I'm back from a rental firm that hires long-range camera drones to film and survey crews. They want a bare frame for a 9-inch FPV quadcopter, 2,000 a year, and fit their own motors and electronics. Hirers land in stubble and hit trees, and the workshop has to turn craft round between hires.

**Size and load**
- At least 5 mm between propeller tips, and no propeller in the middle 100 degrees of the flight camera's view.
- Without propellers and payload, it fits a 440 x 330 x 65 mm case.
- Frame with straps and loose fittings: 430 g at most.
- 25 N thrust per motor; no motor rises more than 4 mm at full throttle.
- Ready to fly, with battery but without the action camera: about 1.55 kg.
- On top: an 830 g battery under two 20 mm straps and a 160 g action camera. At full throttle they press with 54 N and 10 N.

**Hard use**
- A broken arm comes off with the flight electronics in place. One spare fits left or right.
- On flat ground, no screw touches down.
- Fixed XT60 battery inlet: 25.2 V, 60 A, 40 N plugging force.
- Lights on both sides, under 1 W in all. A fault in them must not cut flight power.

**What it must take**
- Motors: four M3 screws on 16 or 19 mm circles.
- Electronics stack: 30.5 mm square, M3, 16 mm tall, with a controller 44 mm wide and 45.6 mm long. A USB-C plug, 12.35 x 6.5 mm, reaches it from outside.
- Video unit: 32.5 x 30.5 x 14.5 mm, 25.5 mm square, M1.6, cooled in flight. Also the 20 mm M2 and 30.5 mm M3 patterns, the latter with boards up to 36 mm.
- Flight camera: 20 mm wide, M2 side screws, tilting from 15 to 40 degrees up.
- Action camera: the usual three-prong joint, M5.
- Two RP-SMA antenna sockets, an 18 x 18 mm satellite receiver that tilts, a 12 mm wide radio receiver and a 9 x 5.5 mm buzzer.

---

**What full throttle does to the frame**

Four motors give 100 N on a 1.55 kg craft: 100 / (1.55 × 9.81) = 6.6 g. The battery's 54 N and the action camera's 10 N follow from that, a little on the safe side, since the craft is heavier with that camera aboard. The hardest case is one motor's 25 N at the end of its arm. The others are the battery plug's 40 N and knocks, which I can't put a figure on and have to design for replacement.

**Where the propellers go**

A 9-inch propeller sweeps 228.6 mm. In a square layout with 237 mm between neighbours, each disc would come within 118.5 − 114.3 = 4 mm of the centre line, over the nose and in the camera's picture. So I spread the front motors to 360 mm and point their arms almost sideways. The rear motors are 300 mm apart and 235 mm further aft. A front and a rear motor are then √(235² + 30²) = 237 mm apart, which leaves 8 mm between tips. From the camera's pivot the front discs begin about 57 degrees off straight ahead.

Folding arms would pack smaller, but the open frame already fits the case. A hinge would also have to carry 25 N × 168.5 mm = 4.2 N m without play.

**Arms that come out on their own**

A one-piece plate with four arms would be light, but one broken arm would scrap it and strip the craft. I use four separate arms, clamped between a bottom and a middle plate. Each has two M3 root screws driven from below. An open slot in the root passes the stack screw, so the arm slides out sideways while the stack stays. Neighbouring roots lie 0.04 mm apart and butt in a knock, which takes part of the turning load off the screws. Front and rear arms are flat and symmetrical through their thickness, so one turned over serves the other side.

The arms are 15 mm wide and 6 mm thick. At a rear arm's outer screw hole, with no help from the plates, the stress is 25 × 168.5 / ((15 − 3.2) × 6² / 6) = 60 MPa. At 4 mm thick it would be 134 MPa, which carbon laminate bears too, but bending alone would let the motor rise 25 × 159³ / (3 × 60,000 × 80) = 7 mm.

**Sheet material, and its price**

Plates and arms are 3K twill carbon laminate of about 60 GPa, routed, each arm with fibres along its length. The sheet is dearer than phenolic laminate, but at 2,000 frames a year routing needs no tooling, and a changed hole costs nothing but a new cutter path. The plates are 3 mm at bottom and middle and 2 mm on top. Inside corners are rounded for a small cutter.

Phenolic is too soft for the stiffness target. With about 159 mm of free rear arm and 7 GPa, the motor would rise 25 × 159³ / (3 × 7,000 × 270) = 18 mm. In carbon, bending alone gives 25 × 159³ / (3 × 60,000 × 270) = 2.1 mm, and it comes to about 2.5 mm with the give of the root. Carbon conducts, so every contact is kept off the plates from the start.

**Standing in stubble**

Each motor pad gets a moulded TPU guard whose foot reaches 9 mm below the arm. The lowest screw heads stay 4.3 mm off flat ground. The guard wraps the pad's outer end and snaps over its edges, and the motor's screws pass through it. Its slant follows the pad's horn, so there are two hands.

**Nose: two cameras**

The flight camera sits between two milled cheeks of 7075-T6 aluminium. Cheeks cut from sheet would need brackets to meet the plates; a milled cheek carries its own threads for the screws from below and above. A turned crossbar ties the pair at the front. TPU inserts damp the camera. The upper M2 screw is the pivot and the lower one runs in an arc, from 10 to 46 degrees. A 10 g camera with its weight 10 mm from the pivot needs 0.01 × 9.81 × 6.6 × 10 = 6.5 N mm to hold. I expect about 30 N mm of friction, still to be tested.

The action camera has a TPU three-prong mount, screwed through the top plate into cheeks and standoffs. Receiver and buzzer share a small TPU holder on the nose floor.

**Centre and tail bays**

Hexagonal aluminium standoffs give the centre bay 20 mm of height for the 16 mm stack. Eight broaching nuts in the middle plate take the stack screws and outer root screws.

The video unit lies on a milled 6061 heatsink, 30 x 48 mm. Its six fins run along the flight, over slots in the bottom plate. About 47 cm² lies in the draught; I estimate 7 K/W, to be tested.

**The shell**

Two PC-ABS side panels with 1.5 mm walls close the bays. At this volume moulding pays, because one piece brings windows, screw bosses, light seats, wire clips and half the inlet's hood. The plug's ears lie in pockets of that hood, so 1.5 mm walls behind them back up the screws against the 40 N. Below it, a TPU wall holds the two antenna sockets.

The satellite receiver's seat is TPU with a 3.3 mm bore on a 3.5 mm bar, so it grips at any angle. A 10 g receiver 12 mm out needs about 8 N mm at full throttle; the grip is to be tested.

**Power and wires**

The controller's two 12 AWG leads are soldered into the inlet's cups. A small board on the same cups feeds the lights through a 200 mA fuse. Four light boards a side, behind opal polycarbonate lenses, draw 20 mA in all: 25.2 × 0.02 = 0.5 W. Their wires run in clips on the panel walls, outside the standoffs.

**Assembly and repair**

1. Tie the plates with the stack screws, half a turn slack. Slide in the arms, drive their outer root screws, then tighten the stack screws.
2. Fit the inner root screws, standoffs, heatsink and camera cage.
3. Join the panels round inlet, antenna wall and tail seat, and lower this shell on.
4. Close with top plate, battery pads and camera mount, then push on the guards.

The controller goes in before the shell. Threadlocker goes only on screws in standoffs, crossbar and cheeks, since it cracks PC-ABS. To change an arm, unscrew the motor and leave it on its wires, slacken the stack screws, take out two root screws and slide the arm out.

**Check against the brief**

- Propeller gap: met, 8 mm. Clear view: met, about 114 degrees.
- Case: met, about 398 x 298 x 58 mm over guards, nose and prongs.
- Mass: met, about 416 g with loose fittings. With the 830 g battery, that leaves 304 g of the 1.55 kg for motors, propellers and electronics. The 1.55 kg isn't shown: four 2809 motors alone take about 240 g, so the buyer's parts have to be added up, and lighter ones chosen if they exceed the 304 g.
- Motor rise of 4 mm: met, about 2.5 mm at the rear.
- Straps: met, both pass under the top plate, through slots 21.5 mm long at mid-width for their 20 mm.
- Battery and action camera loads: to be tested. Phenolic middle and top plates would have less margin than I want; carbon is several times as strong.
- Arm change and common spare: met.
- Screws off flat ground: met, 4.3 mm. Rough landings: to be tested.
- Inlet: the plug carries 60 A only in short bursts, about 30 A steadily, so its heating is to be tested, and so is the 40 N. The flight electronics could cap such bursts at 60 A and hold the current to 30 A outside them, and the heating test has to set how long a burst may last; the kit doesn't have such settings yet. With them, long hard climbs would be lost, and so would full throttle on all four motors at once: even without losses, 100 N from four 9-inch propellers takes about 1.6 kW, or 63 A at 25.2 V. So the current stays open: the buyer has to say how long 60 A and full throttle must last, and whether a larger plug may replace the XT60. Check the ears on a delivered plug before cutting the panel moulds. The battery line itself has no fuse, so its two leads must run in abrasion sleeves where they pass carbon edges, about 2 g in all. A repaired craft must get its first power through a plug-in current limiter. Neither is in the kit yet, and both have to be added before release.
- Lights: met, 0.5 W, fused apart from flight power.
- Motor patterns: met, by slotted holes.
- Stack: met but tight. There is 44.6 mm for the 44 mm controller, and only up to 6 mm above the deck.
- USB: the 13.5 x 7.6 mm window passes the plug. Its centre is 14 mm above the deck, so the stack must put the socket there.
- Video unit: all three patterns fit. The bay is 31.8 mm wide, so a 36 mm board needs the panel walls cut out along a moulded score. Cooling: to be tested.
- Flight camera: range met, 10 to 46 degrees; its hold at full throttle is to be tested.
- Satellite receiver: it tilts, but its grip is to be tested. Keeping its seat off the ground: missed. Pointed straight down, the seat reaches about 6 mm below the guards' feet, so it must be folded back by hand before take-off. A peg on each panel would bear on the soft seat only about 5 mm out from the pivot, and the seat could be pushed past it. A stop further out, which stubble doesn't break off, has still to be worked out; the model doesn't have one.
- Action camera joint, antennas, radio receiver and buzzer: met, with a 5.2 mm hole for the M5 bolt, 6.5 mm holes for the 6.35 mm socket threads, at least 12.1 mm between the receiver's rims and a 9.2 x 5.6 mm buzzer seat.

design.py (build123d, millimetres) builds the pieces and their assembly, and ends with product, the parts list, where each made piece names the folder of its shop programs. Its other words: bodies: what moves as one, the first standing still; joins: how the copies of a body hold; joints: a tree, each at 0 in the pose drawn; holds_by: the pair that keeps a setting, or hand, or load; lifted: off the floor for this move; stops: copies that meet at the end of a range; cables: drawn only; order: each copy with the way it comes from, and how far; show: about six seconds of the product at work; hosted: borne by the machine named in part_of; part_of: the larger machine; carries: the load of its use; yearly: how many are made in a year; spec: the ratings, loads, sizes and flows of such a product; tools: tool points with their payload. Part 1 of 2:

FILE: design.py
"""Frame kit of a 9-inch long-range FPV quadcopter, deadcat layout. x to the craft's left, y aft, z up; the flight stack stands at x = y = 0."""

import functools
import math

from build123d import *


# ---------------------------------------------------------------- plates and heights
LAMINATE = "3K twill T700 carbon fibre laminate"  # 60 GPa: at full thrust the rear motors rise 2.5 mm
BOTTOM_T, ARM_T, MIDDLE_T, TOP_T = 3, 6, 3, 2
BAY_H = 20
Z_BOTTOM = 6
Z_ARM = Z_BOTTOM + BOTTOM_T
Z_MIDDLE = Z_ARM + ARM_T
Z_DECK = Z_MIDDLE + MIDDLE_T
Z_TOP = Z_DECK + BAY_H
Z_ROOF = Z_TOP + TOP_T
PLATE_R, ARM_R = 1.2, 1.5  # corners that the router leaves
M3_CLEAR, M25_CLEAR, M2_CLEAR, M16_CLEAR = 3.2, 2.7, 2.2, 1.8

# ---------------------------------------------------------------- arms
FRONT_SPAN, REAR_SPAN, MOTOR_LINES = 360, 300, 235
FRONT_LINE = -65.5
# Motor centre, sweep from +x, distance from the motor to the outer root screw, side of the pad's horn, heading on which it slides out
FRONT = dict(motor=(FRONT_SPAN / 2, FRONT_LINE), sweep=-11, reach=143.5, horn=-1, way_out=-11)
REAR = dict(motor=(REAR_SPAN / 2, FRONT_LINE + MOTOR_LINES), sweep=46, reach=168.5, horn=1, way_out=0)
ARM_W = 15
PAD = [(-12.5, -ARM_W / 2), (-8, -11), (8.1, -11.3), (11.1, -8.2), (12, 1.4), (19.1, 7.7), (19.1, 10.1), (14.8, 12.5), (-8, 11), (-12.5, ARM_W / 2)]
MOTOR_CIRCLES = (16, 19)  # M3 motor patterns "16 x 16" and "19 x 19"
SHAFT_RELIEF = 6
THRUST = 25  # newtons, a 2809 motor with a 9-inch propeller at full throttle
ROOT_GAP = 0.02  # between a root and the centre lines: less than the screws' play, so that the roots butt in a knock
STACK_SLOT_W, STACK_SLOT_L, STACK_SLOT_LEAD = 3.4, 20, 1  # with its two screws out, an arm slides on and off the stack screw
ROOT_END = 45  # of the rear roots on the centre line
WINDOW = [(5, -37), (10, -37.7), (16.5, -30.5), (10.5, -18.3), (5, -21.7)]

# ---------------------------------------------------------------- screw places, left side
STACK = 30.5  # flight stack 30.5 x 30.5, M3
FRONT_POST, REAR_POST, TAIL_POST = (10, -45), (10, 40), (12.5, 119.2)
CHEEK_FOOT, CHEEK_LUG = (14.2, -68), (18, -80)
PANEL_FRONT, PANEL_REAR, HOLDER_SCREW = (12.7, -59), (15, 131.3), (5, -55.3)
BUZZER_Y, SOUND_HOLE = -62, 3.5
VIDEO_Y = 81.2
VIDEO_PATTERNS = ((30.5, M3_CLEAR), (25.5, M16_CLEAR), (20, M2_CLEAR))  # video transmitter patterns
SINK_PATTERN = VIDEO_PATTERNS[1][0]
NUT_D, NUT_H, NUT_SHANK_H, NUT_HOLE = 5.6, 1.5, 1.5, 4.2  # broaching nut KF2-M3, which bears 1.7 N m in laminate
NUT_SHANK = 4.3  # at the root of its knurl; the teeth, 4.7 across, cut into the laminate
NUT_SEAT = (5.8, 1.4)
SPIGOT, SPIGOT_TAPER, SPIGOT_SEAT = (3.6, 0.8), 5, (3.7, 1)  # round the pilots of panels and holder, and their seats in the plates

# ---------------------------------------------------------------- plate outlines, left half
WAIST = 19
BROW = [(2, -46.5), (5, -50), (13, -50)]
HIP = [(WAIST, 9), (26.3, 24.5)]
LOBE = [(4, -ARM_W / 2), (9.8, -1.8), (9.8, 1.8), (4, ARM_W / 2)]  # along and across the arm, from its outer screw
FRONT_CORNERS, REAR_CORNERS = (-17.5, -14), (-16.5, -11.5)  # where the arm's edges meet the body
SHOULDER = (WAIST, -10)
BLENDS = [(SHOULDER, 12), (BROW[1], 3), (BROW[2], 6)]  # corner and radius, in plates and front arms alike
TAIL_EDGE = [(18, 47), (18, 55), (19, 57), (19, 68.5), (16, 71.5), (16, 90), (19, 93), (19, 107.5), (18, 109.5), (18, 132.5), (16.3, 134.3), (13.9, 134.3), (12.3, 132.5), (12.3, 124.5), (8.5, 123), (6, 119.7), (2.5, 118)]
TAIL_SLOTS = [[(4, 45.5), (8, 45.5), (8, 59), (12, 63), (4, 71)], [(12.2, 74.8), (12.2, 87.6), (6.2, VIDEO_Y)], [(4, 91.4), (12, 99.4), (8, 103.4), (8, 115.5), (4, 115.5)]]
NOSE_EDGE = [(7, -70.5), (10.5, -74), (17.5, -74), (17.5, -45.5)]
TOP_EDGE = [(19, -84), (21.3, -81.7), (21.3, -59.5), (15, -52), (15, 33.5), (18.5, 37), (18.5, 45), (15, 48.5), (15, 102), (18.5, 105.5), (18.5, 121.5), (15.5, 124.5)]
TOP_SLOTS = [[(3, -32.5), (7.5, -32.5), (7.5, -23.5), (3, -28)], [(3, -23.5), (7.5, -19), (7.5, -4), (3, -0.5)], [(3, 3.5), (7.5, 0), (7.5, 24.5), (3, 22)]]
TOP_SLOT_STEP = 85
# The kit's two self-adhesive pads lift the battery off the screws' heads, and grip it; its two 20 mm straps come loose in the box
BATTERY_PAD_W, BATTERY_PAD_SPAN, BATTERY_PAD_T, BATTERY_PAD_R = 29, (-37, 29), 3, 3

# ---------------------------------------------------------------- motor guard
GUARD = [(-15.5, -4.5), (-7.3, -12.7), (8.8, -12.9), (12.7, -8.9), (13.6, 0.6), (20.7, 7), (20.7, 11), (15.2, 14.1), (-7.3, 12.7), (-15.5, 4.5)]
GUARD_RINGS = [(0, 0.14), (0.4, 0.26), (7, 0.93), (8.3, 0.998), (Z_ARM, 1)]  # height and scale of the faceted foot
GUARD_H, GUARD_MOUTH, GUARD_R = 16.5, -6.8, 2.5
GUARD_LEAN = 0.008
GUARD_LIP, GUARD_LIP_SPAN = 0.45, (-5, 7)  # snaps over the pad
GUARD_FLOOR, GUARD_POCKET = 2, 6.2  # under and round the heads of the motor's M3 screws; the pockets are drawn out to take either pattern
GUARD_CORE = (7, 6)  # room for the motor's shaft end

# ---------------------------------------------------------------- camera cage, side view (y, z)
CHEEK_X, WEB_X, FRAME_X, BOSS_X, FOOT_X, LUG_X = 11.2, 13, 15.2, 16.5, 17.5, 21.3
CHEEK_R = 1.6  # corners that the cutter leaves
FOOT_THREAD = 8
CROSSBAR, CROSSBAR_BOSS, CROSSBAR_SEAT = (-102.2, 11), 4, 7.4
CHEEK = [(-81, 7), (-75.8, 14), (-75.8, Z_DECK), (-62.3, Z_DECK), (-62.3, Z_TOP), (-84.8, Z_TOP), (-86.8, Z_ROOF), (-91.7, Z_ROOF), (-97.6, 31.5), (-97.6, 19.5)]
CHEEK_NOSE = (-114, 7)  # where the lower rail and the front strut would meet
CHEEK_WINDOWS = [[(-97.7, 10), (-83.3, 10), (-80, 18), (-89.3, 16.8), (-94.8, 18.2), (-97.7, 15)], [(-80.7, 20.7), (-65.5, 24.3), (-65.5, 32.5), (-79, 32.5)]]
CHEEK_RECESS = [(-94.8, 20.3), (-89.3, 18.3), (-81.5, 19.4), (-78, 23), (-58, 27), (-58, 31.3), (-76, 31.3), (-85.5, 32.5), (-86.5, 36), (-90.5, 36), (-94.8, 30.3)]
CHEEK_FOOT_RIB = [(-82.7, 4), (-59, 4), (-59, 25.5), (-77.7, 20.6), (-82.7, 10)]
CHEEK_BEAM = [(-91.5, 33.7), (-59, 33.7), (-59, 43), (-99, 43), (-99, 38.3)]  # runs forward into the crown
CHEEK_BEVELS, BEVEL_DEPTH = [((-98.1, 21.5), (-98.1, 32.5)), ((-97.5, 6.5), (-86.5, 6.5))], 1.3  # V cuts along the edges of front strut and lower rail
LUG_W, LUG_H, LUG_CHAMFER = 8, 4.3, 2
CAMERA_W = 20  # between the inserts: 19 to 20 mm FPV cameras
CAMERA_PIVOT, CAMERA_PITCH = (-86.2, 28.1), 5.8
CAMERA_TILT = 21
CAMERA_RANGE = (10, 46)
INSERT = [(-3.4, 3.4), (-5.2, -8.4), (5.2, -8.4), (3.4, 3.4)]  # about the pivot, along the middle of the tilt
INSERT_R, INSERT_RIM = 2.8, 1.2
INSERT_GRIP, INSERT_SLOT, PIVOT_SLOT_L = 0.12, 1.8, 2.7  # tight in the cheek and on the M2 screws
INSERT_LEAD = 0.4

# ---------------------------------------------------------------- action camera mount
MOUNT_T, MOUNT_R = 3.5, 3
MOUNT_EDGE = [(21.3, -84), (21.3, -76), (14.4, -70), (14.4, -40.3), (7.5, -40.3), (3, -49)]
PRONG_T, PRONG_GAP, PRONG_X = 3, 3.3, 9.9  # three-prong action camera joint, M5
PRONG_AXIS, PRONG_R, PRONG_FEET, PRONG_BLEND = (-74.5, 51), 7.3, (-83.5, -60.5), 12
PRONG_HOLE, BOLT_POCKET = 5.2, (10, 2.6)
NUT_POCKET, NUT_LEAD = (7.7, 3.5), 0.5  # grips an M5 nut, 8 across flats, when the bolt is out

# ---------------------------------------------------------------- side panel
PANEL_WALL, DRAFT = 1.5, 1
RIB_DRAFT = 0.6
PANEL_PLAN = [(16, -66), (16, -12), (15.6, 12), (15.6, 33), (18.6, 37), (18.6, 48.5), (19.6, 50), (19.6, 66), (17.4, 70.5), (17.4, 91), (18.6, 93.5), (18.6, 124), (17, 134), (17, 168)]
BELLY_X, BELLY_LEAN = 23.8, 1.5  # 44.6 clear for a four-in-one speed controller of 44 x 45.6, which goes in before the panels; above it the wall leans in
# Wings over the motor wires: root on the belly, tip, end on the wall; and their scale at the top
WINGS, WING_TOP = [((BELLY_X, -9), (26, -24.5), (15, -35)), ((BELLY_X, 8.5), (26.2, 23), (14.6, 33.5))], 0.45
WING_Z = (24, 33.3)
Z_RIM = Z_TOP - 0.2  # the top plate bears on the standoffs, not on the panels
PANEL_TOP = [(-62, Z_DECK), (-62, Z_RIM), (-26, Z_RIM), (-25, 37.3), (31, 37.3), (32, Z_RIM), (48, Z_RIM), (51, 35), (101, 35), (104, Z_RIM)]
PANEL_TAIL = [(144.5, 18.2), (162, 18.2), (162, 9.8), (136, 9.8), (135, Z_ARM)]
TAIL_BLENDS = [(PANEL_TAIL[1], 3.5), (PANEL_TAIL[2], 4)]
SKIRT_Z = Z_MIDDLE + 0.3  # the arm roots pass under it
PANEL_LIP = [(55.5, Z_ARM), (55, Z_ARM - SPIGOT[1]), (50, Z_ARM - SPIGOT[1]), (49.5, Z_ARM)]  # over the bottom plate's edge; it takes the gate
PANEL_BOTTOM = [(91, Z_ARM), (91, 14.5), (70.5, 14.5), (70.5, Z_ARM), *PANEL_LIP, (48, Z_ARM), (48, Z_DECK), (31, Z_DECK), (28, 22), (18.5, 22), (13.3, Z_DECK), (9.5, SKIRT_Z), (-6.5, SKIRT_Z), (-10, Z_DECK), (-17, Z_DECK), (-20, 22), (-28, 22), (-31, Z_DECK)]
USB_WINDOW, USB_AT, USB_R = (13.5, 7.6), (-0.5, 32), 1.5  # passes the body of a USB Type-C plug, 12.35 x 6.5 at most
BIND_HOLE = ((89.5, 26.5), 2)
# The tail bay is shaped for the 30.5 wide digital unit. For a 36 mm board of the 30.5 pattern the wall is cut out along a score on its inside
KNOCK_OUT_W, KNOCK_OUT_Z, SCORE_W, SCORE_SKIN = 37, 29, 1, 1.1
# Raised facets: outline (y, z), the x of their foot and of their face, and the lean of their edges
FACETS = [
    ([(-63, 17), (-56.5, 17), (-56.5, 25), (-49.5, 30), (-49.5, 39), (-63, 39)], 16, 17.2, 20),
    ([(-58, 17), (-36, 17), (-34, 26.5), (-42.3, 39), (-58, 39)], 16, 16.5, 20),
    ([(-8.5, 12), (8, 12), (8, 20), (5, 23), (-5, 23), (-8.5, 19.5)], BELLY_X, BELLY_X + 0.8, 50),
    ([(93.5, 8), (107.5, 8), (107.5, 15.5), (103.5, 19.5), (93.5, 19.5)], 18.6, 20.2, 20),
    ([(93.5, 19), (103.5, 19), (108, 25.5), (111.5, 26), (121, 35.5), (121, 39), (93.5, 39)], 18.6, 19.4, 20),
    ([(113, 8), (121, 8), (124, 13), (124, 22.5), (120.5, 19), (117.5, 19), (113, 14)], 18.6, 19.3, 20),
]
TAIL_X = 12.6
TAIL_RAIL = [(128.3, Z_ARM), (128.3, PANEL_TAIL[0][1]), *PANEL_TAIL[1:]]
TAIL_PIVOT, SPARE_PIVOT, SPARE_POCKET = (158, 14.5), (148.5, 14), (4.8, 2)
BAR_SOCKET, BAR_SOCKET_LEAD = (3.6, 1), 0.4  # for the pivot bar's ends, at both holes of each rail
BOSS_W, BOSS_H, PILOT, PILOT_DEPTH = 4.2, 7, 1.6, 6  # for the self-tapping screws

# ---------------------------------------------------------------- battery inlet: XT60E1-M panel plug
INLET, INLET_TILT = (137, 41), 45
HOOD_W, HOOD_DEPTH, HOOD_WALL, HOOD_FACE, HOOD_R = 12, 9.5, 1.6, 2, 1.5
HOOD_BACK, HOOD_PLAY = 1.5, 0.2  # a wall behind each of the plug's ears takes the push of the battery's plug
XT_W, XT_H, XT_L, XT_PITCH, XT_PIN, XT_KEY = 15.8, 8.2, 12, 7.2, 3.5, 2.6  # XT60
XT_HOLES = 20.5  # XT60E1-M, with an M2.5 nut in each ear
XT_CUP, XT_CUP_L, XT_FLANGE, XT_FLANGE_T = 4.3, 5.5, 27, 3  # its solder cups and ears
FILTER = (28, 11, 1.6)  # fuse and filter of the lights, on the plug's cups
FILTER_HOLE = 4.5
LIGHT_SOCKET, LIGHT_SOCKET_H, LIGHT_SOCKET_PITCH = (10.6, -2.7), 4.3, 1  # JST SH, two pins, one for each panel

# ---------------------------------------------------------------- dual antenna mount: the sloping wall under the inlet
ANTENNA_TOP, ANTENNA_SLOPE = (132.2, 27.6), -50  # upper edge of its inner face
ANTENNA_W, ANTENNA_L, ANTENNA_T = 30.8, 12, 3
SOCKET_D, SOCKET_PITCH, SOCKET_AT, SOCKET_HEX = 6.5, 12.5, 6.5, 8  # RP-SMA bulkhead sockets, 8 across flats
ANTENNA_BACK = 3.5  # the block behind it that stiffens it, and holds the sockets' hexagons
PEG, PEG_T, PEG_PLAY, PEG_LEAD = (3.2, 3, 1.5), 1.8, 0.1, 0.4  # place down the slope, width, length; through the panel
LEDGE_X, LEDGE_TOP, LEDGE_T = 11.4, 0.9, 1.5  # the panel's ledge that it is screwed to
LEDGE_SCREWS, LEDGE_SCREW_X, LEDGE_BOSS, LEDGE_PILOT = (3.2, 9.5), 13.4, (4, 6), 4.8
HEAD_SEAT = 4.2  # the screws' heads are sunk clear of the tail mount

# ---------------------------------------------------------------- lights
LENS_BAR, LENS_PITCH, LENS_LEAN = (5, 1.4), 3, 60
LENS_PLAY, LENS_TAPER = 0.1, 4
ZIGZAG = [(-4.9, -2.6), (-2.8, -2.6), (-1.2, -0.8), (2, -0.8), (4.9, 2.6), (2.8, 2.6), (1.2, 0.8), (-2, 0.8)]
LENS_FLANGE_L, LENS_FLANGE_W, LENS_FLANGE_T = {"bar": 7.6, "zigzag": 10.6}, 5.4, 1  # seats on the wall's inside
# Outer x of the wall, centre (y, z), kind of lens, and whether it leans aft or ahead
LIGHTS = [(16, (-29.8, 33), "bar", -1), (15.6, (28.6, 33), "bar", 1), (19.6, (56, 25.5), "zigzag", 1), (18.6, (109.5, 22.3), "zigzag", 1)]
LIGHT_BOARD, LIGHT_GAP, LIGHT_RIB = (12, 8, 1), 3.5, (8, 1.2)
LIGHT_TAB, LIGHT_NOTCH = 1.6, (2, 1.35, 0.5)  # a tab on each rib locates the board by a notch in its edge
LIGHT_PADS, WIRE_D = (4.7, 1.6), 0.6
CLIPS = [(15.9, 96.5, 32.5), (15.9, 67.5, 32.5), (15.9, 43, 29.5), (20, 12, 35.4), (20, -12.5, 35.4)]  # tips of the jaws that keep the lights' wires on the wall
CLIP_JAW = (3, 1.2)

# ---------------------------------------------------------------- tail mount for the satellite receiver, about its pivot
SEAT_X, SEAT_GAP, SEAT_R, SEAT_KEEL = 12.3, 5.2, 1.2, 37
SEAT_RAIL = [(-3.2, -3.8), (13.5, -3.8), (20.3, 4), (19, 7.3), (13.5, 7.3), (10.5, 3.8), (3.5, 3.8), (2.6, 8), (0.8, 9.8), (-3, 9.8), (-3.3, 0)]
SEAT_FLOOR = [(4, -0.8), (15.5, -0.8), (15.7, 0), (15.5, 2), (4, 2), (3.8, 0)]
SEAT_W = 17.8  # between its rims, which grip a receiver of 18 x 18
TIE_SLOT, TIE_AT = (1.4, 3), (9.3, 8.3)  # for a 2.5 mm cable tie
SEAT_BORE = 3.3  # tight on the pivot bar
SEAT_RANGE = (-185, 133)  # at both ends it meets the antenna mount

# ---------------------------------------------------------------- hidden fittings
SINK, SINK_BASE, SINK_R = (30, 48, 6), 1.5, 2
SINK_FOOT, SINK_NOTCH = (4.3, 5), 3.4  # a foot round each screw, and a notch at each hole of the 30.5 pattern
FIN_T, FIN_PITCH, FIN_COUNT, FIN_H = 1, 3.2, 6, 4.2
THERMAL_PAD = (30, 16, 0.5)
SINK_SCREW, SINK_NUT = (1.6, 12), (3.2, 1.3)  # 2.5 mm of each screw stands above the pad for the video unit; the nuts
HOLDER_W, HOLDER_SPAN, HOLDER_H, HOLDER_RIM = 15, (-68.5, -52.5), 8.5, (1.3, 3)
BUZZER_D, BUZZER_H, BUZZER_PINS, BUZZER_WAY = 9.2, 5.6, 4, (3, 7)  # seat for a 9 x 5.5 buzzer, the pitch of its pins, and the way of its leads

# ---------------------------------------------------------------- standoffs and bars
POST_D, PIVOT_D, BAR_CHAMFER = 5, 3.5, 0.3
M3_DEPTH, M2_DEPTH = 7, 6  # of the threads in the bars
TAP_DRILL = {3: 2.5, 2: 1.6}


# ================================================================ helpers
def turned(point, degrees):
    c, s = math.cos(math.radians(degrees)), math.sin(math.radians(degrees))
    return (point[0] * c - point[1] * s, point[0] * s + point[1] * c)


def moved(point, by):
    return (point[0] + by[0], point[1] + by[1])


def on_arm(arm, along, across=0):
    """A place in the plan, measured from the arm's outer root screw."""
    return moved(turned((along - arm["reach"], across), arm["sweep"]), arm["motor"])


def in_arm(arm, point):
    """A place in the plan, in the arm's own coordinates."""
    return turned((point[0] - arm["motor"][0], point[1] - arm["motor"][1]), -arm["sweep"])


def on_inlet(down, out):
    """A place in the side view, measured from the middle of the inlet's face."""
    return moved(turned((down, out), -INLET_TILT), INLET)


def on_slope(down, out):
    """A place in the side view, measured from the top of the antenna mount's inner face."""
    return moved(turned((down, out), ANTENNA_SLOPE), ANTENNA_TOP)


def pair(*points):
    return [(side * x, y) for x, y in points for side in (1, -1)]


def square(size, y=0):
    return pair((size / 2, y - size / 2), (size / 2, y + size / 2))


def whole(half):
    return half + [(-x, y) for x, y in reversed(half)]


def oblong(size, at=(0, 0)):
    return [moved((u * size[0] / 2, v * size[1] / 2), at) for u, v in ((-1, -1), (1, -1), (1, 1), (-1, 1))]


def shape(points, radius=0, on=Plane.XY, blends=()):
    """A polygon, its corners rounded, that faces along its plane's normal. blends: (corner, radius) of those that differ."""
    area = sum(a[0] * b[1] - b[0] * a[1] for a, b in zip(points, points[1:] + points[:1]))
    radii = {point: dict(blends).get(point, radius) for point in points}
    with BuildSketch(on) as sketch:
        Polygon(*(points if area > 0 else points[::-1]), align=None)
        for r in sorted(set(radii.values()) - {0}):
            fillet([v for v in sketch.vertices() if any(radii[p] == r and math.dist(p, (v.X, v.Y)) < 1e-6 for p in points)], r)
    return sketch.sketch


def circle(d, at, on):
    with BuildSketch(on) as sketch:
        with Locations(at):
            Circle(d / 2)
    return sketch.sketch


def side(x):
    return Plane.YZ.offset(x)


def level(z):
    return Plane.XY.offset(z)


def mirrored(piece, about=Plane.YZ):
    with BuildPart() as other:
        add(piece)
        mirror(about=about, mode=Mode.REPLACE)
    return other.part


ROOT_SCREWS = pair(on_arm(FRONT, 0), on_arm(REAR, 0))
POSTS = pair(FRONT_POST, REAR_POST)
PRESS_NUTS = ROOT_SCREWS + square(STACK)
CROSS = [on_arm(FRONT, FRONT_CORNERS[0], -ARM_W / 2), *(on_arm(FRONT, *p) for p in LOBE), on_arm(FRONT, FRONT_CORNERS[1], ARM_W / 2), SHOULDER, *HIP,
         on_arm(REAR, REAR_CORNERS[0], -ARM_W / 2), *(on_arm(REAR, *p) for p in LOBE), on_arm(REAR, REAR_CORNERS[1], ARM_W / 2)]
BOTTOM_HOLES = [(M3_CLEAR, PRESS_NUTS + POSTS + pair(TAIL_POST)), (M2_CLEAR, pair(PANEL_REAR)), *((d, square(size, VIDEO_Y)) for size, d in VIDEO_PATTERNS)]
MIDDLE_HOLES = [(M3_CLEAR, POSTS + pair(CHEEK_FOOT)), (M2_CLEAR, pair(PANEL_FRONT, HOLDER_SCREW)), (SOUND_HOLE, [(0, BUZZER_Y)]), (NUT_HOLE, PRESS_NUTS)]
TOP_HOLES = [(M3_CLEAR, POSTS + pair(TAIL_POST, CHEEK_LUG))]
BOTTOM_SEATS = [(SPIGOT_SEAT, pair(PANEL_REAR))]
MIDDLE_SEATS = [(NUT_SEAT, PRESS_NUTS), (SPIGOT_SEAT, pair(PANEL_FRONT, HOLDER_SCREW))]


# ================================================================ laminate pieces
def plate(half, windows, holes, thickness, seats=()):
    with BuildPart() as part:
        extrude(shape(whole(half), PLATE_R, blends=[(p, r) for corner, r in BLENDS for p in pair(corner)]), thickness)
        for window in windows:
            for hand in (1, -1):
                extrude(shape([(hand * x, y) for x, y in window], PLATE_R), thickness, mode=Mode.SUBTRACT)
        for d, places in holes:
            with Locations(*places):
                Hole(d / 2)
        for (d, depth), places in seats:
            with BuildSketch(level(thickness)):
                with Locations(*places):
                    Circle(d / 2)
            extrude(amount=-depth, mode=Mode.SUBTRACT)
    return part.part


def make_bottom_plate():
    return plate(BROW + CROSS + TAIL_EDGE, [WINDOW, *TAIL_SLOTS], BOTTOM_HOLES, BOTTOM_T, BOTTOM_SEATS)


def make_middle_plate():
    return plate(NOSE_EDGE + CROSS[:-1] + [on_arm(REAR, REAR_CORNERS[1] - 0.3, ARM_W / 2)], [WINDOW], MIDDLE_HOLES, MIDDLE_T, MIDDLE_SEATS)


def make_top_plate():
    slots = [[moved(p, (0, step)) for p in slot] for slot in TOP_SLOTS for step in (0, TOP_SLOT_STEP)]
    return plate(TOP_EDGE, slots, TOP_HOLES, TOP_T)


def make_battery_pad():
    """Cut to the top plate's slots, which stay open."""
    with BuildPart() as part:
        extrude(shape(whole([(BATTERY_PAD_W / 2, y) for y in BATTERY_PAD_SPAN]), BATTERY_PAD_R), BATTERY_PAD_T)
        for slot in TOP_SLOTS:
            for hand in (1, -1):
                extrude(shape([(hand * x, y) for x, y in slot], PLATE_R), BATTERY_PAD_T, mode=Mode.SUBTRACT)
    return part.part


def arm_holes(arm):
    return [in_arm(arm, p) for p in (on_arm(arm, 0), FRONT_POST if arm is FRONT else REAR_POST)]


def arm_blank(arm, before, after, windows):
    """An arm along its own x, the motor at the origin. before and after: the root's outline on each side of the pad."""
    pad = [(u, v * arm["horn"]) for u, v in PAD][:: arm["horn"]]
    screw = (STACK / 2, STACK / 2 * arm["horn"])
    slot, mouth = (moved(screw, turned((-length, 0), arm["way_out"])) for length in (STACK_SLOT_L / 2, STACK / 2))
    with BuildPart() as part:
        with BuildSketch() as outline:
            add(shape([in_arm(arm, p) for p in before] + pad + [in_arm(arm, p) for p in after], ARM_R, blends=[(in_arm(arm, p), r) for p, r in BLENDS]))
            SlotCenterPoint(in_arm(arm, slot), in_arm(arm, screw), STACK_SLOT_W, mode=Mode.SUBTRACT)
            fillet(outline.vertices().sort_by_distance(in_arm(arm, mouth))[:2], STACK_SLOT_LEAD)
            for window in windows:
                add(shape([in_arm(arm, p) for p in window], ARM_R), mode=Mode.SUBTRACT)
        extrude(amount=ARM_T)
        with BuildSketch():
            with PolarLocations(sum(MOTOR_CIRCLES) / 4, 4, 45):
                SlotCenterToCenter((MOTOR_CIRCLES[1] - MOTOR_CIRCLES[0]) / 2, M3_CLEAR)
            Circle(SHAFT_RELIEF / 2)
        extrude(amount=ARM_T, mode=Mode.SUBTRACT)
        with Locations(*arm_holes(arm)):
            Hole(M3_CLEAR / 2)
    return part.part


def make_front_arm():
    before = [(ROOT_GAP, -ROOT_GAP), (ROOT_GAP, BROW[0][1]), *BROW[1:], CROSS[0]]
    return arm_blank(FRONT, before, [on_arm(FRONT, FRONT_CORNERS[1], ARM_W / 2), SHOULDER, (WAIST, -ROOT_GAP)], [WINDOW])


def make_rear_arm():
    before = [(ROOT_GAP, ROOT_GAP), (WAIST, ROOT_GAP), *HIP, on_arm(REAR, REAR_CORNERS[0], -ARM_W / 2)]
    return arm_blank(REAR, before, [CROSS[-1], (ROOT_GAP, ROOT_END)], [])


# ================================================================ motor guards
def scaled(points, factor):
    return [(x * factor, y * factor) for x, y in points]


def guard_ring(z, factor):
    """The guard's outline at one height, the corners of its outer end rounded."""
    with BuildSketch(level(z)) as sketch:
        add(shape(scaled(GUARD, factor)))
        fillet([v for v in sketch.vertices() if v.X > 0], GUARD_R * factor)
    return sketch.sketch


def make_guard_a():
    """Rear left and front right."""
    seat = [(-20, PAD[1][1]), *PAD[1:-1], (-20, PAD[-2][1])]
    with BuildPart() as part:
        loft([guard_ring(Z_ARM, 1), guard_ring(GUARD_H, 1 - GUARD_LEAN)], ruled=True)
        loft([shape(seat, ARM_R, level(Z_ARM)), shape(scaled(seat, 1 + GUARD_LEAN), ARM_R, level(GUARD_H))], ruled=True, mode=Mode.SUBTRACT)
        split(bisect_by=Plane((GUARD_MOUTH, 0, Z_ARM), z_dir=(1, 0, -math.tan(math.radians(2 * DRAFT)))))
        loft([guard_ring(*ring) for ring in GUARD_RINGS], ruled=True)
        for (u0, v0), (u1, v1) in ((PAD[1], PAD[2]), (PAD[-2], PAD[-3])):
            out, lean = math.copysign(1, v0), math.atan2(v1 - v0, u1 - u0)
            wall = Plane((GUARD_LIP_SPAN[0], v0 + (GUARD_LIP_SPAN[0] - u0) * math.tan(lean), Z_MIDDLE), (-math.sin(lean), math.cos(lean), 0), (math.cos(lean), math.sin(lean), 0))
            lip = [(out * 0.5, 0), (out * 0.1, 0), (-out * GUARD_LIP, 0.1), (-out * GUARD_LIP, 0.5), (out * 0.2, 1.3), (out * 0.5, 1.3)]
            extrude(shape(lip, on=wall), GUARD_LIP_SPAN[1] - GUARD_LIP_SPAN[0])
        with BuildSketch():
            with PolarLocations(sum(MOTOR_CIRCLES) / 4, 4, 45):
                SlotCenterToCenter((MOTOR_CIRCLES[1] - MOTOR_CIRCLES[0]) / 2, GUARD_POCKET)
        extrude(amount=Z_ARM - GUARD_FLOOR, taper=DRAFT, mode=Mode.SUBTRACT)
        with BuildSketch():
            with PolarLocations(sum(MOTOR_CIRCLES) / 4, 4, 45):
                SlotCenterToCenter((MOTOR_CIRCLES[1] - MOTOR_CIRCLES[0]) / 2, M3_CLEAR)
        extrude(amount=Z_ARM, mode=Mode.SUBTRACT)
        with BuildSketch(level(Z_ARM)):
            Circle(GUARD_CORE[0] / 2)
        extrude(amount=-GUARD_CORE[1], taper=3 * DRAFT, mode=Mode.SUBTRACT)
    return part.part


def make_guard_b():
    """Front left and rear right."""
    return mirrored(make_guard_a(), Plane.XZ)


# ================================================================ camera cage
INSERT_LEAN = sum(CAMERA_RANGE) / 2


def cheek_outline():
    with BuildSketch() as sketch:
        add(shape([CHEEK_NOSE, *CHEEK]))
        fillet(sketch.vertices().sort_by(Axis.X)[0], CROSSBAR_BOSS)
        fillet([v for v in sketch.vertices() if (round(v.X, 1), round(v.Y, 1)) in CHEEK], CHEEK_R)
    return sketch.sketch


def insert_seat():
    return shape([moved(turned(p, -INSERT_LEAN), CAMERA_PIVOT) for p in INSERT], INSERT_R)


def cheek_lug():
    y = CHEEK_LUG[1]
    return [(y - LUG_W / 2, Z_TOP - LUG_H), (y + LUG_W / 2, Z_TOP - LUG_H), (y + LUG_W / 2, Z_TOP), (y - LUG_W / 2, Z_TOP)]


def make_left_cheek():
    with BuildPart() as part:
        with BuildSketch(side(CHEEK_X)):
            add(cheek_outline())
        extrude(amount=FRAME_X - CHEEK_X)
        for start, end in CHEEK_BEVELS:
            with BuildSketch(side(FRAME_X)):
                SlotCenterPoint((Vector(start) + Vector(end)) / 2, end, 2 * BEVEL_DEPTH)
            extrude(amount=0.3 - BEVEL_DEPTH, taper=45, mode=Mode.SUBTRACT)
        with BuildSketch(side(FRAME_X)):
            with Locations(CROSSBAR):
                Circle(CROSSBAR_SEAT / 2)
        extrude(amount=BOSS_X - FRAME_X)
        with BuildSketch(side(FRAME_X)):
            add(shape(CHEEK_FOOT_RIB))
            add(shape(CHEEK_BEAM))
            add(cheek_outline(), mode=Mode.INTERSECT)
        extrude(amount=FOOT_X - FRAME_X)
        extrude(shape(cheek_lug(), on=side(FOOT_X)), LUG_X - FOOT_X)
        chamfer(part.faces().sort_by(Axis.X)[-1].edges().filter_by(Axis.Z), LUG_CHAMFER)
        extrude(shape(CHEEK_RECESS, CHEEK_R, side(WEB_X)), LUG_X - WEB_X, mode=Mode.SUBTRACT)
        with BuildSketch(side(CHEEK_X)):
            for window in CHEEK_WINDOWS:
                add(shape(window, CHEEK_R))
            add(insert_seat())
            with Locations(CROSSBAR):
                Circle(M3_CLEAR / 2)
        extrude(amount=LUG_X - CHEEK_X, mode=Mode.SUBTRACT)
        for place, z, depth in ((CHEEK_FOOT, Z_DECK, FOOT_THREAD), (CHEEK_LUG, Z_TOP, -LUG_H)):  # M3 through
            with BuildSketch(level(z)):
                with Locations(place):
                    Circle(3 / 2)
            extrude(amount=depth, mode=Mode.SUBTRACT)
    return part.part


def make_right_cheek():
    return mirrored(make_left_cheek())


def make_camera_insert():
    """The camera's upper screw is the pivot; the lower one runs in the arc. One piece serves both cheeks."""
    sweep = CAMERA_RANGE[1] - CAMERA_RANGE[0]
    with BuildPart() as part:
        with BuildSketch():
            add(shape(INSERT, INSERT_R))
            offset(amount=INSERT_RIM)
        extrude(amount=CAMERA_W / 2 - CHEEK_X)
        with BuildSketch():
            add(shape(INSERT, INSERT_R))
            offset(amount=INSERT_GRIP)
        extrude(amount=WEB_X - CHEEK_X)
        chamfer(part.faces().sort_by(Axis.Z)[-1].edges(), INSERT_LEAD)
        with BuildSketch():
            SlotOverall(PIVOT_SLOT_L, INSERT_SLOT, rotation=90)
            with BuildLine() as path:
                CenterArc((0, 0), CAMERA_PITCH, -90 - sweep / 2, sweep)
            SlotArc(path.edge(), INSERT_SLOT)
        extrude(amount=WEB_X - CHEEK_X, both=True, mode=Mode.SUBTRACT)
    return part.part


def nut_pocket(x, lead=0):
    with BuildSketch(side(x)) as sketch:
        with Locations(PRONG_AXIS):
            RegularPolygon(NUT_POCKET[0] / 2 + lead, 6, major_radius=False)
    return sketch.sketch


def bolt_pocket():
    return circle(BOLT_POCKET[0], PRONG_AXIS, side(PRONG_X - BOLT_POCKET[1]))


def make_camera_mount():
    """Three-prong base for an action camera."""
    base, top, lean = Z_ROOF + MOUNT_T, PRONG_AXIS[1] + PRONG_R + 1, math.tan(math.radians(DRAFT / 2))
    slope = (top - base) * lean
    with BuildPart() as part:
        with BuildSketch(Plane.YZ) as prong:
            with Locations(PRONG_AXIS):
                Circle(PRONG_R)
            for foot, way in zip(PRONG_FEET, (-1, 1)):
                reach = math.dist((foot, base), PRONG_AXIS)
                angle = math.degrees(math.atan2(base - PRONG_AXIS[1], foot - PRONG_AXIS[0]) + way * math.acos(PRONG_R / reach))
                add(shape([(foot, base), moved(turned((PRONG_R, 0), angle), PRONG_AXIS), PRONG_AXIS, (PRONG_AXIS[0], base)]))
            add(shape(oblong((2 * PRONG_BLEND, 1), (PRONG_FEET[1], base - 0.5))))
            fillet(prong.vertices().sort_by_distance((PRONG_FEET[1], base, 0))[0], PRONG_BLEND)
        extrude(amount=PRONG_X, both=True)
        with BuildSketch(Plane.XZ):
            for x0, x1 in ((-PRONG_X, -PRONG_T / 2 - PRONG_GAP), (-PRONG_T / 2, PRONG_T / 2), (PRONG_T / 2 + PRONG_GAP, PRONG_X)):
                add(shape([(x0, base), (x1, base), (x1 - slope, top), (x0 + slope, top)]))
        extrude(amount=100, mode=Mode.INTERSECT)
        extrude(shape(whole(MOUNT_EDGE), MOUNT_R, level(Z_ROOF)), MOUNT_T, taper=2 * DRAFT)
        with BuildSketch(Plane.YZ):
            with Locations(PRONG_AXIS):
                Circle(PRONG_HOLE / 2)
        extrude(amount=PRONG_X, both=True, mode=Mode.SUBTRACT)
        extrude(bolt_pocket(), BOLT_POCKET[1], mode=Mode.SUBTRACT)
        extrude(nut_pocket(-PRONG_X), NUT_POCKET[1], mode=Mode.SUBTRACT)
        loft([nut_pocket(-PRONG_X, NUT_LEAD), nut_pocket(NUT_LEAD - PRONG_X)], mode=Mode.SUBTRACT)
        with Locations(*pair(CHEEK_LUG, FRONT_POST)):
            Cylinder(M3_CLEAR / 2, 2 * base, align=(Align.CENTER, Align.CENTER, Align.MIN), mode=Mode.SUBTRACT)
    return part.part


# ================================================================ side panels
OUT_OF_INLET = (0, *turned((0, 1), -INLET_TILT))
INTO_INLET = [-v for v in OUT_OF_INLET]
OUT_OF_SLOPE = (0, *turned((0, 1), ANTENNA_SLOPE))
INTO_SLOPE = [-v for v in OUT_OF_SLOPE]
TAIL_WALL_X = PANEL_PLAN[-1][0]
TAIL_INSIDE = TAIL_WALL_X - PANEL_WALL
PANEL_PILOTS = [(PANEL_FRONT, Z_DECK), (PANEL_REAR, Z_ARM)]
# Slanted holes, drilled after moulding: diameter, mouth, way in, depth
PANEL_DRILLED = [(M25_CLEAR, (XT_HOLES / 2, *INLET), INTO_INLET, HOOD_DEPTH - 2), *((PILOT, (LEDGE_SCREW_X, *on_slope(at, 0)), INTO_SLOPE, LEDGE_PILOT) for at in LEDGE_SCREWS)]


def belly_ring(share, lean, inset):
    """The plan of belly and wings at one height, front half and rear half. The wings' slanted ends are set in as far as the wall."""
    halves = []
    for root, tip, end in WINGS:
        rise = (end[1] - tip[1]) / (tip[0] - end[0])
        peak = (root[0] + share * (tip[0] - root[0]) - lean - inset, root[1] + share * (tip[1] - root[1]) - inset * math.tan(math.atan(rise) / 2))
        halves.append([(root[0] - lean - inset, root[1]), peak, (0, peak[1] + rise * peak[0])])
    return halves


@functools.cache
def panel_body(inset=0):
    """All that lies inboard of the left panel's outer face, or, with an inset, of its inner face."""
    low, high, back = -10, 65, -20
    with BuildPart() as part:
        extrude(shape([(back, PANEL_PLAN[0][1]), *((x - inset, y) for x, y in PANEL_PLAN), (back, PANEL_PLAN[-1][1])], on=level(low)), high - low)
        rings = [belly_ring(1, 0, inset)] * 2 + [belly_ring(WING_TOP, BELLY_LEAN, inset)] * 2
        loft([shape(front[::-1] + rear, on=level(z)) for (front, rear), z in zip(rings, (low, *WING_Z, high))], ruled=True)
    return part.part


@functools.cache
def panel_outside():
    with BuildPart() as part:
        add(panel_body())
        for outline, foot, face, lean in FACETS:
            extrude(shape(outline, on=side(foot)), face - foot, taper=lean)
    return part.part


def panel_score():
    """The groove round the knock-out, which leaves an even skin."""
    with BuildPart() as part:
        with BuildSketch(Plane.YZ):
            with Locations((VIDEO_Y, 0)):
                Rectangle(KNOCK_OUT_W + 2 * SCORE_W, KNOCK_OUT_Z + SCORE_W, align=(Align.CENTER, Align.MIN))
                Rectangle(KNOCK_OUT_W, KNOCK_OUT_Z, align=(Align.CENTER, Align.MIN), mode=Mode.SUBTRACT)
        extrude(amount=BELLY_X)
        with Locations((-SCORE_SKIN, 0, 0)):
            add(panel_outside(), mode=Mode.INTERSECT)
    return part.part


def lens_outline(kind, play=0, lean=1, at=(0, 0), on=Plane.XY):
    with BuildSketch() as outline:
        if kind == "zigzag":
            add(shape(ZIGZAG, 0.4))
        else:
            with GridLocations(LENS_PITCH, 0, 2, 1):
                SlotOverall(*LENS_BAR, rotation=lean * LENS_LEAN)
        if play:
            offset(amount=play)
    with BuildSketch(on) as sketch:
        with Locations(at):
            add(outline.sketch)
    return sketch.sketch


def panel_ribs():
    """Ribs that carry the light boards and flank the lenses, and the jaws of the wire clips."""
    ribs = [(x - PANEL_WALL - LIGHT_GAP, (y, z + k * (LIGHT_BOARD[1] - LIGHT_RIB[1]) / 2), LIGHT_RIB) for x, (y, z), *_ in LIGHTS for k in (-1, 1)]
    jaws = [(x, (y, z + k * (WIRE_D + CLIP_JAW[1] / 2)), CLIP_JAW) for x, y, z in CLIPS for k in (-1, 1)]
    depth = 2 * LIGHT_GAP
    with BuildPart() as part:
        for tip, at, size in ribs:
            root = [v + 2 * depth * math.tan(math.radians(RIB_DRAFT)) for v in size]
            extrude(shape(oblong(root, at), on=side(tip + depth)), -depth, taper=RIB_DRAFT)
            extrude(shape(oblong((LIGHT_TAB, size[1]), at), on=side(tip)), -LIGHT_BOARD[2])
        for tip, at, size in jaws:
            extrude(shape(oblong(size, at), on=side(tip)), depth)
        add(panel_body(SCORE_SKIN), mode=Mode.INTERSECT)
    return part.part


def on_tail_wall(outline, tip, blends=()):
    """A boss that stands inward from the wall of the tail, as far as x = tip."""
    root = shape(outline, on=side(TAIL_INSIDE), blends=blends)
    with BuildPart() as part:
        extrude(root, tip - TAIL_INSIDE, taper=RIB_DRAFT)
        extrude(root, PANEL_WALL)
    return part.part


def hood_outline(half, front, back):
    return [on_inlet(-half, back), on_inlet(-half, front), on_inlet(half, front), on_inlet(half, back)]


def panel_hood():
    """Half of the hood. The plug's ear slides into a pocket, and is shut in against push and pull."""
    outline, inner = hood_outline(HOOD_W / 2, 0, -HOOD_DEPTH), HOOD_W / 2 - HOOD_WALL
    ear = -HOOD_FACE - XT_FLANGE_T - HOOD_PLAY
    rooms = [(1, -HOOD_W, XT_W / 2 + HOOD_PLAY), (0.6 * HOOD_PLAY - HOOD_FACE, ear, XT_FLANGE / 2 + HOOD_PLAY), (ear - HOOD_BACK, -HOOD_W, TAIL_INSIDE)]
    with BuildPart() as part:
        add(on_tail_wall(outline, HOOD_PLAY / 2, [(p, HOOD_R) for p in outline[1:3]]))
        for front, back, depth in rooms:
            extrude(shape(hood_outline(inner, front, back), on=Plane.YZ), depth, taper=RIB_DRAFT, mode=Mode.SUBTRACT)
    return part.part


def on_mount(size, down, out):
    """An oblong in the side view, square to the antenna mount."""
    return [on_slope(*p) for p in oblong(size, (down, out))]


@functools.cache
def panel_moulding():
    hood = hood_outline(HOOD_W / 2, 0, -HOOD_DEPTH)
    hood[0] = (hood[0][0] + Z_RIM - hood[0][1], Z_RIM)
    with BuildPart() as edges:
        profile = shape(PANEL_TOP + hood + PANEL_TAIL + PANEL_BOTTOM, on=side(TAIL_WALL_X), blends=TAIL_BLENDS + [(p, HOOD_R) for p in hood[1:3]])
        extrude(profile, -TAIL_WALL_X)
        extrude(profile, 12, taper=DRAFT)
    with BuildPart() as part:
        add(panel_outside())
        add(panel_body(PANEL_WALL), mode=Mode.SUBTRACT)
        add(panel_score(), mode=Mode.SUBTRACT)
        add(edges.part, mode=Mode.INTERSECT)
        add(panel_hood())
        add(panel_ribs())
        # Tail rail, ledge and bosses of the antenna mount, and the front screw boss
        add(on_tail_wall(TAIL_RAIL, TAIL_X, TAIL_BLENDS))
        add(on_tail_wall(on_mount((ANTENNA_L - LEDGE_TOP, LEDGE_T), (ANTENNA_L + LEDGE_TOP) / 2, -LEDGE_T / 2), LEDGE_X))
        for at in LEDGE_SCREWS:
            add(on_tail_wall(on_mount(LEDGE_BOSS, at, -LEDGE_BOSS[1] / 2), LEDGE_X))
        with BuildSketch(side(PANEL_PLAN[0][0] - 0.5)):
            with Locations((PANEL_FRONT[1], Z_DECK + BOSS_H / 2)):
                Rectangle(BOSS_W, BOSS_H)
        extrude(amount=PANEL_FRONT[0] - BOSS_W / 2 - PANEL_PLAN[0][0] + 0.5, taper=RIB_DRAFT)
        # Windows
        with BuildSketch(side(TAIL_X)):
            add(shape(oblong(USB_WINDOW, USB_AT), USB_R))
            for at, d in (BIND_HOLE, (TAIL_PIVOT, M2_CLEAR), (SPARE_PIVOT, M2_CLEAR)):
                with Locations(at):
                    Circle(d / 2)
            for _, at, kind, lean in LIGHTS:
                add(lens_outline(kind, LENS_PLAY, lean, at))
        extrude(amount=15, mode=Mode.SUBTRACT)
        extrude(shape(on_mount((PEG[1] + 2 * PEG_PLAY, PEG_T + 2 * PEG_PLAY), PEG[0], PEG_T / 2), on=side(TAIL_INSIDE)), 2 * PANEL_WALL, mode=Mode.SUBTRACT)
        extrude(circle(SPARE_POCKET[0], SPARE_PIVOT, side(TAIL_WALL_X)), -SPARE_POCKET[1], mode=Mode.SUBTRACT)
        for at in (TAIL_PIVOT, SPARE_PIVOT):
            extrude(circle(BAR_SOCKET[0], at, side(TAIL_X)), BAR_SOCKET[1], mode=Mode.SUBTRACT)
            extrude(circle(BAR_SOCKET[0] + 2 * BAR_SOCKET_LEAD, at, side(TAIL_X)), BAR_SOCKET_LEAD, taper=45, mode=Mode.SUBTRACT)
        # Spigots that find their seats in the plates, round the pilots
        for place, z in PANEL_PILOTS:
            extrude(circle(SPIGOT[0], place, level(z + 0.1)), -SPIGOT[1] - 0.1, taper=SPIGOT_TAPER)
            extrude(circle(PILOT, place, level(z + PILOT_DEPTH)), -PILOT_DEPTH - SPIGOT[1], mode=Mode.SUBTRACT)
    return part.part


def make_left_panel():
    with BuildPart() as part:
        add(panel_moulding())
        for d, mouth, way, depth in PANEL_DRILLED:
            extrude(circle(d, (0, 0), Plane(mouth, z_dir=way)), depth, mode=Mode.SUBTRACT)
    return part.part


def make_right_panel():
    return mirrored(make_left_panel())


def lens(kind):
    """Alike on both faces of its flange, so that it serves either hand: one stub fills the window, the other leads the light in from the board."""
    with BuildPart() as part:
        extrude(shape(oblong((LENS_FLANGE_L[kind], LENS_FLANGE_W)), 0.5), LENS_FLANGE_T / 2, both=True)
        for way in (1, -1):
            for face in lens_outline(kind, on=level(way * LENS_FLANGE_T / 2)).faces():
                extrude(face, way * PANEL_WALL, taper=LENS_TAPER)
    return part.part


def make_bar_lens():
    return lens("bar")


def make_zigzag_lens():
    return lens("zigzag")


# ================================================================ tail mount and hidden fittings
def make_tail_mount():
    """Tilting seat for the satellite receiver, which lies flat between two rims, against the lugs, under a cable tie. The lugs' bores grip the pivot bar."""
    far = 12
    flare, keel, floor = far * math.tan(math.radians(DRAFT)), SEAT_FLOOR[0][1], SEAT_FLOOR[3][1]
    with BuildPart() as part:
        extrude(shape(SEAT_RAIL, on=Plane.YZ, blends=[(SEAT_RAIL[k], SEAT_R) for k in (0, 1, 3, 4, 5, 7, 8, 9)]), SEAT_X, both=True)
        gap = [(SEAT_GAP + far / math.tan(math.radians(SEAT_KEEL)), keel - far), (SEAT_GAP, keel), (SEAT_GAP, 0), (SEAT_GAP + flare, far)]
        extrude(shape(whole(gap), on=Plane.XZ.offset(-SEAT_FLOOR[0][0])), -20, mode=Mode.SUBTRACT)
        gap = [(SEAT_GAP + flare, -far), (SEAT_GAP, 0), (SEAT_GAP + flare, far)]
        extrude(shape(whole(gap), on=Plane.XZ), 25, both=True, mode=Mode.SUBTRACT)
        extrude(shape(SEAT_FLOOR, on=Plane.YZ), SEAT_GAP + 1, both=True)
        extrude(shape(whole([(SEAT_W / 2, floor), (SEAT_W / 2 + flare, floor + far)]), on=Plane.XZ.offset(-SEAT_RAIL[6][0])), -20, mode=Mode.SUBTRACT)
        for at in pair(TIE_AT):
            rings = [([v + 2 * abs(k) * flare for v in TIE_SLOT], k * far) for k in (-1, 0, 1)]
            loft([shape(oblong(size, at), on=level(z)) for size, z in rings], ruled=True, mode=Mode.SUBTRACT)
        with BuildSketch(Plane.YZ):
            Circle(SEAT_BORE / 2)
        extrude(amount=SEAT_X, both=True, mode=Mode.SUBTRACT)
    return part.part

def head_seats():
    with BuildPart() as part:
        with BuildSketch(level(PEG_T)):
            with Locations(*pair(*((LEDGE_SCREW_X + HEAD_SEAT / 2, y) for y in LEDGE_SCREWS))):
                SlotCenterToCenter(HEAD_SEAT, HEAD_SEAT)
        extrude(amount=ANTENNA_T - PEG_T)
    return part.part


def make_antenna_mount():
    """Its pegs locate it in the side panels, and two screws a side hold it on their ledges."""
    toe, sockets = ANTENNA_T / math.tan(math.radians(-ANTENNA_SLOPE)), pair((SOCKET_PITCH / 2, SOCKET_AT))
    at, width, length = PEG
    with BuildPart() as part:
        extrude(shape([(0, 0), (ANTENNA_L, 0), (ANTENNA_L + toe, ANTENNA_T), (0, ANTENNA_T)], on=Plane.YZ), ANTENNA_W / 2, both=True)
        with BuildSketch() as pegs:
            with Locations((0, at)):
                Rectangle(ANTENNA_W + 2 * length, width)
            chamfer(pegs.vertices(), PEG_LEAD)
        extrude(amount=PEG_T)
        extrude(shape(whole([(LEDGE_X - PEG_PLAY, y) for y in (LEDGE_TOP, ANTENNA_L)])), -ANTENNA_BACK, taper=DRAFT)
        for place in sockets:
            with BuildSketch(level(-ANTENNA_BACK)):
                with Locations(place):
                    RegularPolygon(SOCKET_HEX / 2, 6, major_radius=False, rotation=30)
            extrude(amount=ANTENNA_BACK, taper=2 * DRAFT, mode=Mode.SUBTRACT)
        with Locations(*sockets):
            Hole(SOCKET_D / 2)
        with Locations(*pair(*((LEDGE_SCREW_X, y) for y in LEDGE_SCREWS))):
            Hole(M2_CLEAR / 2)
        add(head_seats(), mode=Mode.SUBTRACT)
    return part.part


def buzzer_way():
    """The groove over the buzzer's back, which takes its pins and leads them aft."""
    with BuildPart() as part:
        with BuildSketch():
            SlotCenterPoint((0, HOLDER_SPAN[1]), (0, BUZZER_Y - BUZZER_PINS / 2), BUZZER_WAY[0])
        extrude(amount=BUZZER_WAY[1], taper=3 * DRAFT)
    return part.part


def make_holder():
    """A buzzer sits in it from below, face down over the sound hole; the radio receiver lies between its rims."""
    length, middle = HOLDER_SPAN[1] - HOLDER_SPAN[0], sum(HOLDER_SPAN) / 2
    with BuildPart() as part:
        with BuildSketch():
            with Locations((0, middle)):
                RectangleRounded(HOLDER_W, length, 2)
        extrude(amount=HOLDER_H + HOLDER_RIM[1], taper=DRAFT)
        with BuildSketch(level(HOLDER_H + HOLDER_RIM[1])):
            with Locations((0, middle)):
                Rectangle(HOLDER_W - 2 * HOLDER_RIM[0] - 0.2, length + 2)
        extrude(amount=-HOLDER_RIM[1], taper=DRAFT, mode=Mode.SUBTRACT)
        with BuildSketch():
            with Locations((0, BUZZER_Y)):
                Circle(BUZZER_D / 2)
        extrude(amount=BUZZER_H, taper=DRAFT, mode=Mode.SUBTRACT)
        add(buzzer_way(), mode=Mode.SUBTRACT)
        for place in pair(HOLDER_SCREW):
            extrude(circle(SPIGOT[0], place, Plane.XY), -SPIGOT[1], taper=SPIGOT_TAPER)
            extrude(circle(PILOT, place, level(PILOT_DEPTH)), -PILOT_DEPTH - SPIGOT[1], mode=Mode.SUBTRACT)
    return part.part


SINK_HOLES = [(VIDEO_PATTERNS[0][0], SINK_NOTCH), *VIDEO_PATTERNS[1:]]
SINK_FEET = pair(*(((SINK[0] - SINK_FOOT[0]) / 2, k * SINK_PATTERN / 2) for k in (-1, 1)))


def make_heatsink():
    """The four screws pass freely through it, and draw the video unit down on the thermal pad; until a unit is fitted, four nuts take its place.
    For a unit of the 20 or 30.5 pattern they come out, and the unit's own screws pass through plate and heatsink alike.
    The fins run along the flight, open at both ends, over the bottom plate's slots: with the free top, 47 cm2 in the draught."""
    w, length, h = SINK
    with BuildPart() as part:
        with BuildSketch(level(h - SINK_BASE)):
            RectangleRounded(w, length, SINK_R)
        extrude(amount=SINK_BASE)
        with BuildSketch():
            with Locations(*SINK_FEET):
                Rectangle(*SINK_FOOT)
        extrude(amount=h - SINK_BASE)
        with BuildSketch(level(h - SINK_BASE)):
            with GridLocations(FIN_PITCH, 0, FIN_COUNT, 1):
                Rectangle(FIN_T, length)
        extrude(amount=-FIN_H)
        for size, d in SINK_HOLES:
            with Locations(*square(size)):
                Hole(d / 2)
    return part.part


def tapped_bar(d, length, thread, depth, hexagon):
    """Drilled through and tapped from both ends."""
    over = 1 if hexagon else 0
    with BuildPart() as part:
        Cylinder(d / 2 + over, length, align=(Align.CENTER, Align.CENTER, Align.MIN))
        chamfer(part.edges().filter_by(GeomType.CIRCLE), BAR_CHAMFER + over)
        if hexagon:
            with BuildSketch():
                RegularPolygon(d / 2, 6, major_radius=False)
            extrude(amount=length, mode=Mode.INTERSECT)
        Hole(TAP_DRILL[thread] / 2)
        for z, way in ((0, 1), (length, -1)):
            with BuildSketch(level(z)):
                Circle(thread / 2)
            extrude(amount=way * depth, mode=Mode.SUBTRACT)
    return part.part


# Diameter or width across flats, length, thread, depth of thread; the standoffs are hexagons, for gripper and spanner
BARS = {"Standoff": (POST_D, BAY_H, 3, M3_DEPTH, True), "Tail standoff": (POST_D, Z_TOP - Z_ARM, 3, M3_DEPTH, True),
        "Crossbar": (POST_D, 2 * CHEEK_X, 3, M3_DEPTH, False), "Pivot bar": (PIVOT_D, 2 * (TAIL_X + BAR_SOCKET[1]), 2, M2_DEPTH, False)}


def make_standoff():
    return tapped_bar(*BARS["Standoff"])


def make_tail_standoff():
    return tapped_bar(*BARS["Tail standoff"])


def make_crossbar():
    return tapped_bar(*BARS["Crossbar"])


def make_pivot_bar():
    return tapped_bar(*BARS["Pivot bar"])


# ================================================================ boards
def make_light_board():
    with BuildPart() as part:
        with BuildSketch():
            Rectangle(*LIGHT_BOARD[:2])
            with GridLocations(0, LIGHT_BOARD[1], 1, 2):
                RectangleRounded(LIGHT_NOTCH[0], 2 * LIGHT_NOTCH[1], LIGHT_NOTCH[2], mode=Mode.SUBTRACT)
            with GridLocations(2 * LIGHT_PADS[0], 2 * LIGHT_PADS[1], 2, 2):
                Circle(WIRE_D / 2, mode=Mode.SUBTRACT)
        extrude(amount=LIGHT_BOARD[2])
    return part.part


def make_filter_board():
    with BuildPart() as part:
        with BuildSketch():
            Rectangle(*FILTER[:2])
            with GridLocations(XT_PITCH, 0, 2, 1):
                Circle(FILTER_HOLE / 2, mode=Mode.SUBTRACT)
        extrude(amount=FILTER[2])
    return part.part


# ================================================================ bought parts
def make_inlet():
    """XT60E1-M panel plug: its mouth at z = 0, plus on the square side at +x, the ears with their M2.5 nuts behind the hood's face."""
    w, h = XT_W / 2, XT_H / 2
    body = lambda wall: [(w - wall, wall - h), (XT_KEY + wall / 2 - w, wall - h), (wall - w, XT_KEY + wall / 2 - h), (wall - w, h - XT_KEY - wall / 2), (XT_KEY + wall / 2 - w, h - wall), (w - wall, h - wall)]
    with BuildPart() as part:
        extrude(shape(body(0)), -XT_L)
        with BuildSketch(level(-HOOD_FACE)):
            RectangleRounded(XT_FLANGE, XT_H, 1.5)
            with GridLocations(XT_HOLES, 0, 2, 1):
                Circle(2.5 / 2, mode=Mode.SUBTRACT)
        extrude(amount=-XT_FLANGE_T)
        extrude(shape(body(0.8)), -8, mode=Mode.SUBTRACT)
        with GridLocations(XT_PITCH, 0, 2, 1):
            Hole(XT_PIN / 2)
    return part.part


def make_inlet_contact():
    with BuildPart() as part:
        for d, z, length in ((XT_PIN, -1, XT_L - 1), (XT_CUP, -XT_L, XT_CUP_L)):
            with BuildSketch(level(z)):
                Circle(d / 2)
            extrude(amount=-length)
    return part.part


def button_screw(d, length, head, height, key, flange=0):
    with BuildPart() as part:
        with BuildSketch(Plane.XZ):
            with BuildLine():
                rim = [(flange / 2, 0), (flange / 2, 0.5), (head / 2 - 0.2, 0.5)] if flange else [(head / 2, 0), (head / 2, 0.15 * height)]
                Polyline((0.2 * head, height), (0, height), (0, -length), (0.38 * d, -length), (d / 2, 0.12 * d - length), (d / 2, 0), *rim)
                RadiusArc(rim[-1], (0.2 * head, height), -0.55 * head)
            make_face()
        revolve(axis=Axis.Z)
        with BuildSketch(level(height)):
            RegularPolygon(key / 2, 6, major_radius=False)
        extrude(amount=-0.6 * height, mode=Mode.SUBTRACT)
    return part.part


def make_m3_screw(length):
    return button_screw(3, length, 5.7, 1.65, 2)


def make_cap_screw():
    with BuildPart() as part:
        Cylinder(3 / 2, 1.6, align=(Align.CENTER, Align.CENTER, Align.MIN))
        Cylinder(SINK_SCREW[0] / 2, SINK_SCREW[1], align=(Align.CENTER, Align.CENTER, Align.MAX))
        with BuildSketch(level(1.6)):
            RegularPolygon(1.5 / 2, 6, major_radius=False)
        extrude(amount=-0.9, mode=Mode.SUBTRACT)
    return part.part


def make_heatsink_nut():
    with BuildPart() as part:
        with BuildSketch():
            RegularPolygon(SINK_NUT[0] / 2, 6, major_radius=False)
            Circle(SINK_SCREW[0] / 2, mode=Mode.SUBTRACT)
        extrude(amount=SINK_NUT[1])
    return part.part


def make_thermal_pad():
    with BuildPart() as part:
        Box(*THERMAL_PAD, align=(Align.CENTER, Align.CENTER, Align.MIN))
    return part.part


def make_press_nut():
    with BuildPart() as part:
        Cylinder(NUT_D / 2, NUT_H, align=(Align.CENTER, Align.CENTER, Align.MIN))
        Cylinder(NUT_SHANK / 2, NUT_SHANK_H, align=(Align.CENTER, Align.CENTER, Align.MAX))
        Hole(3 / 2)
    return part.part
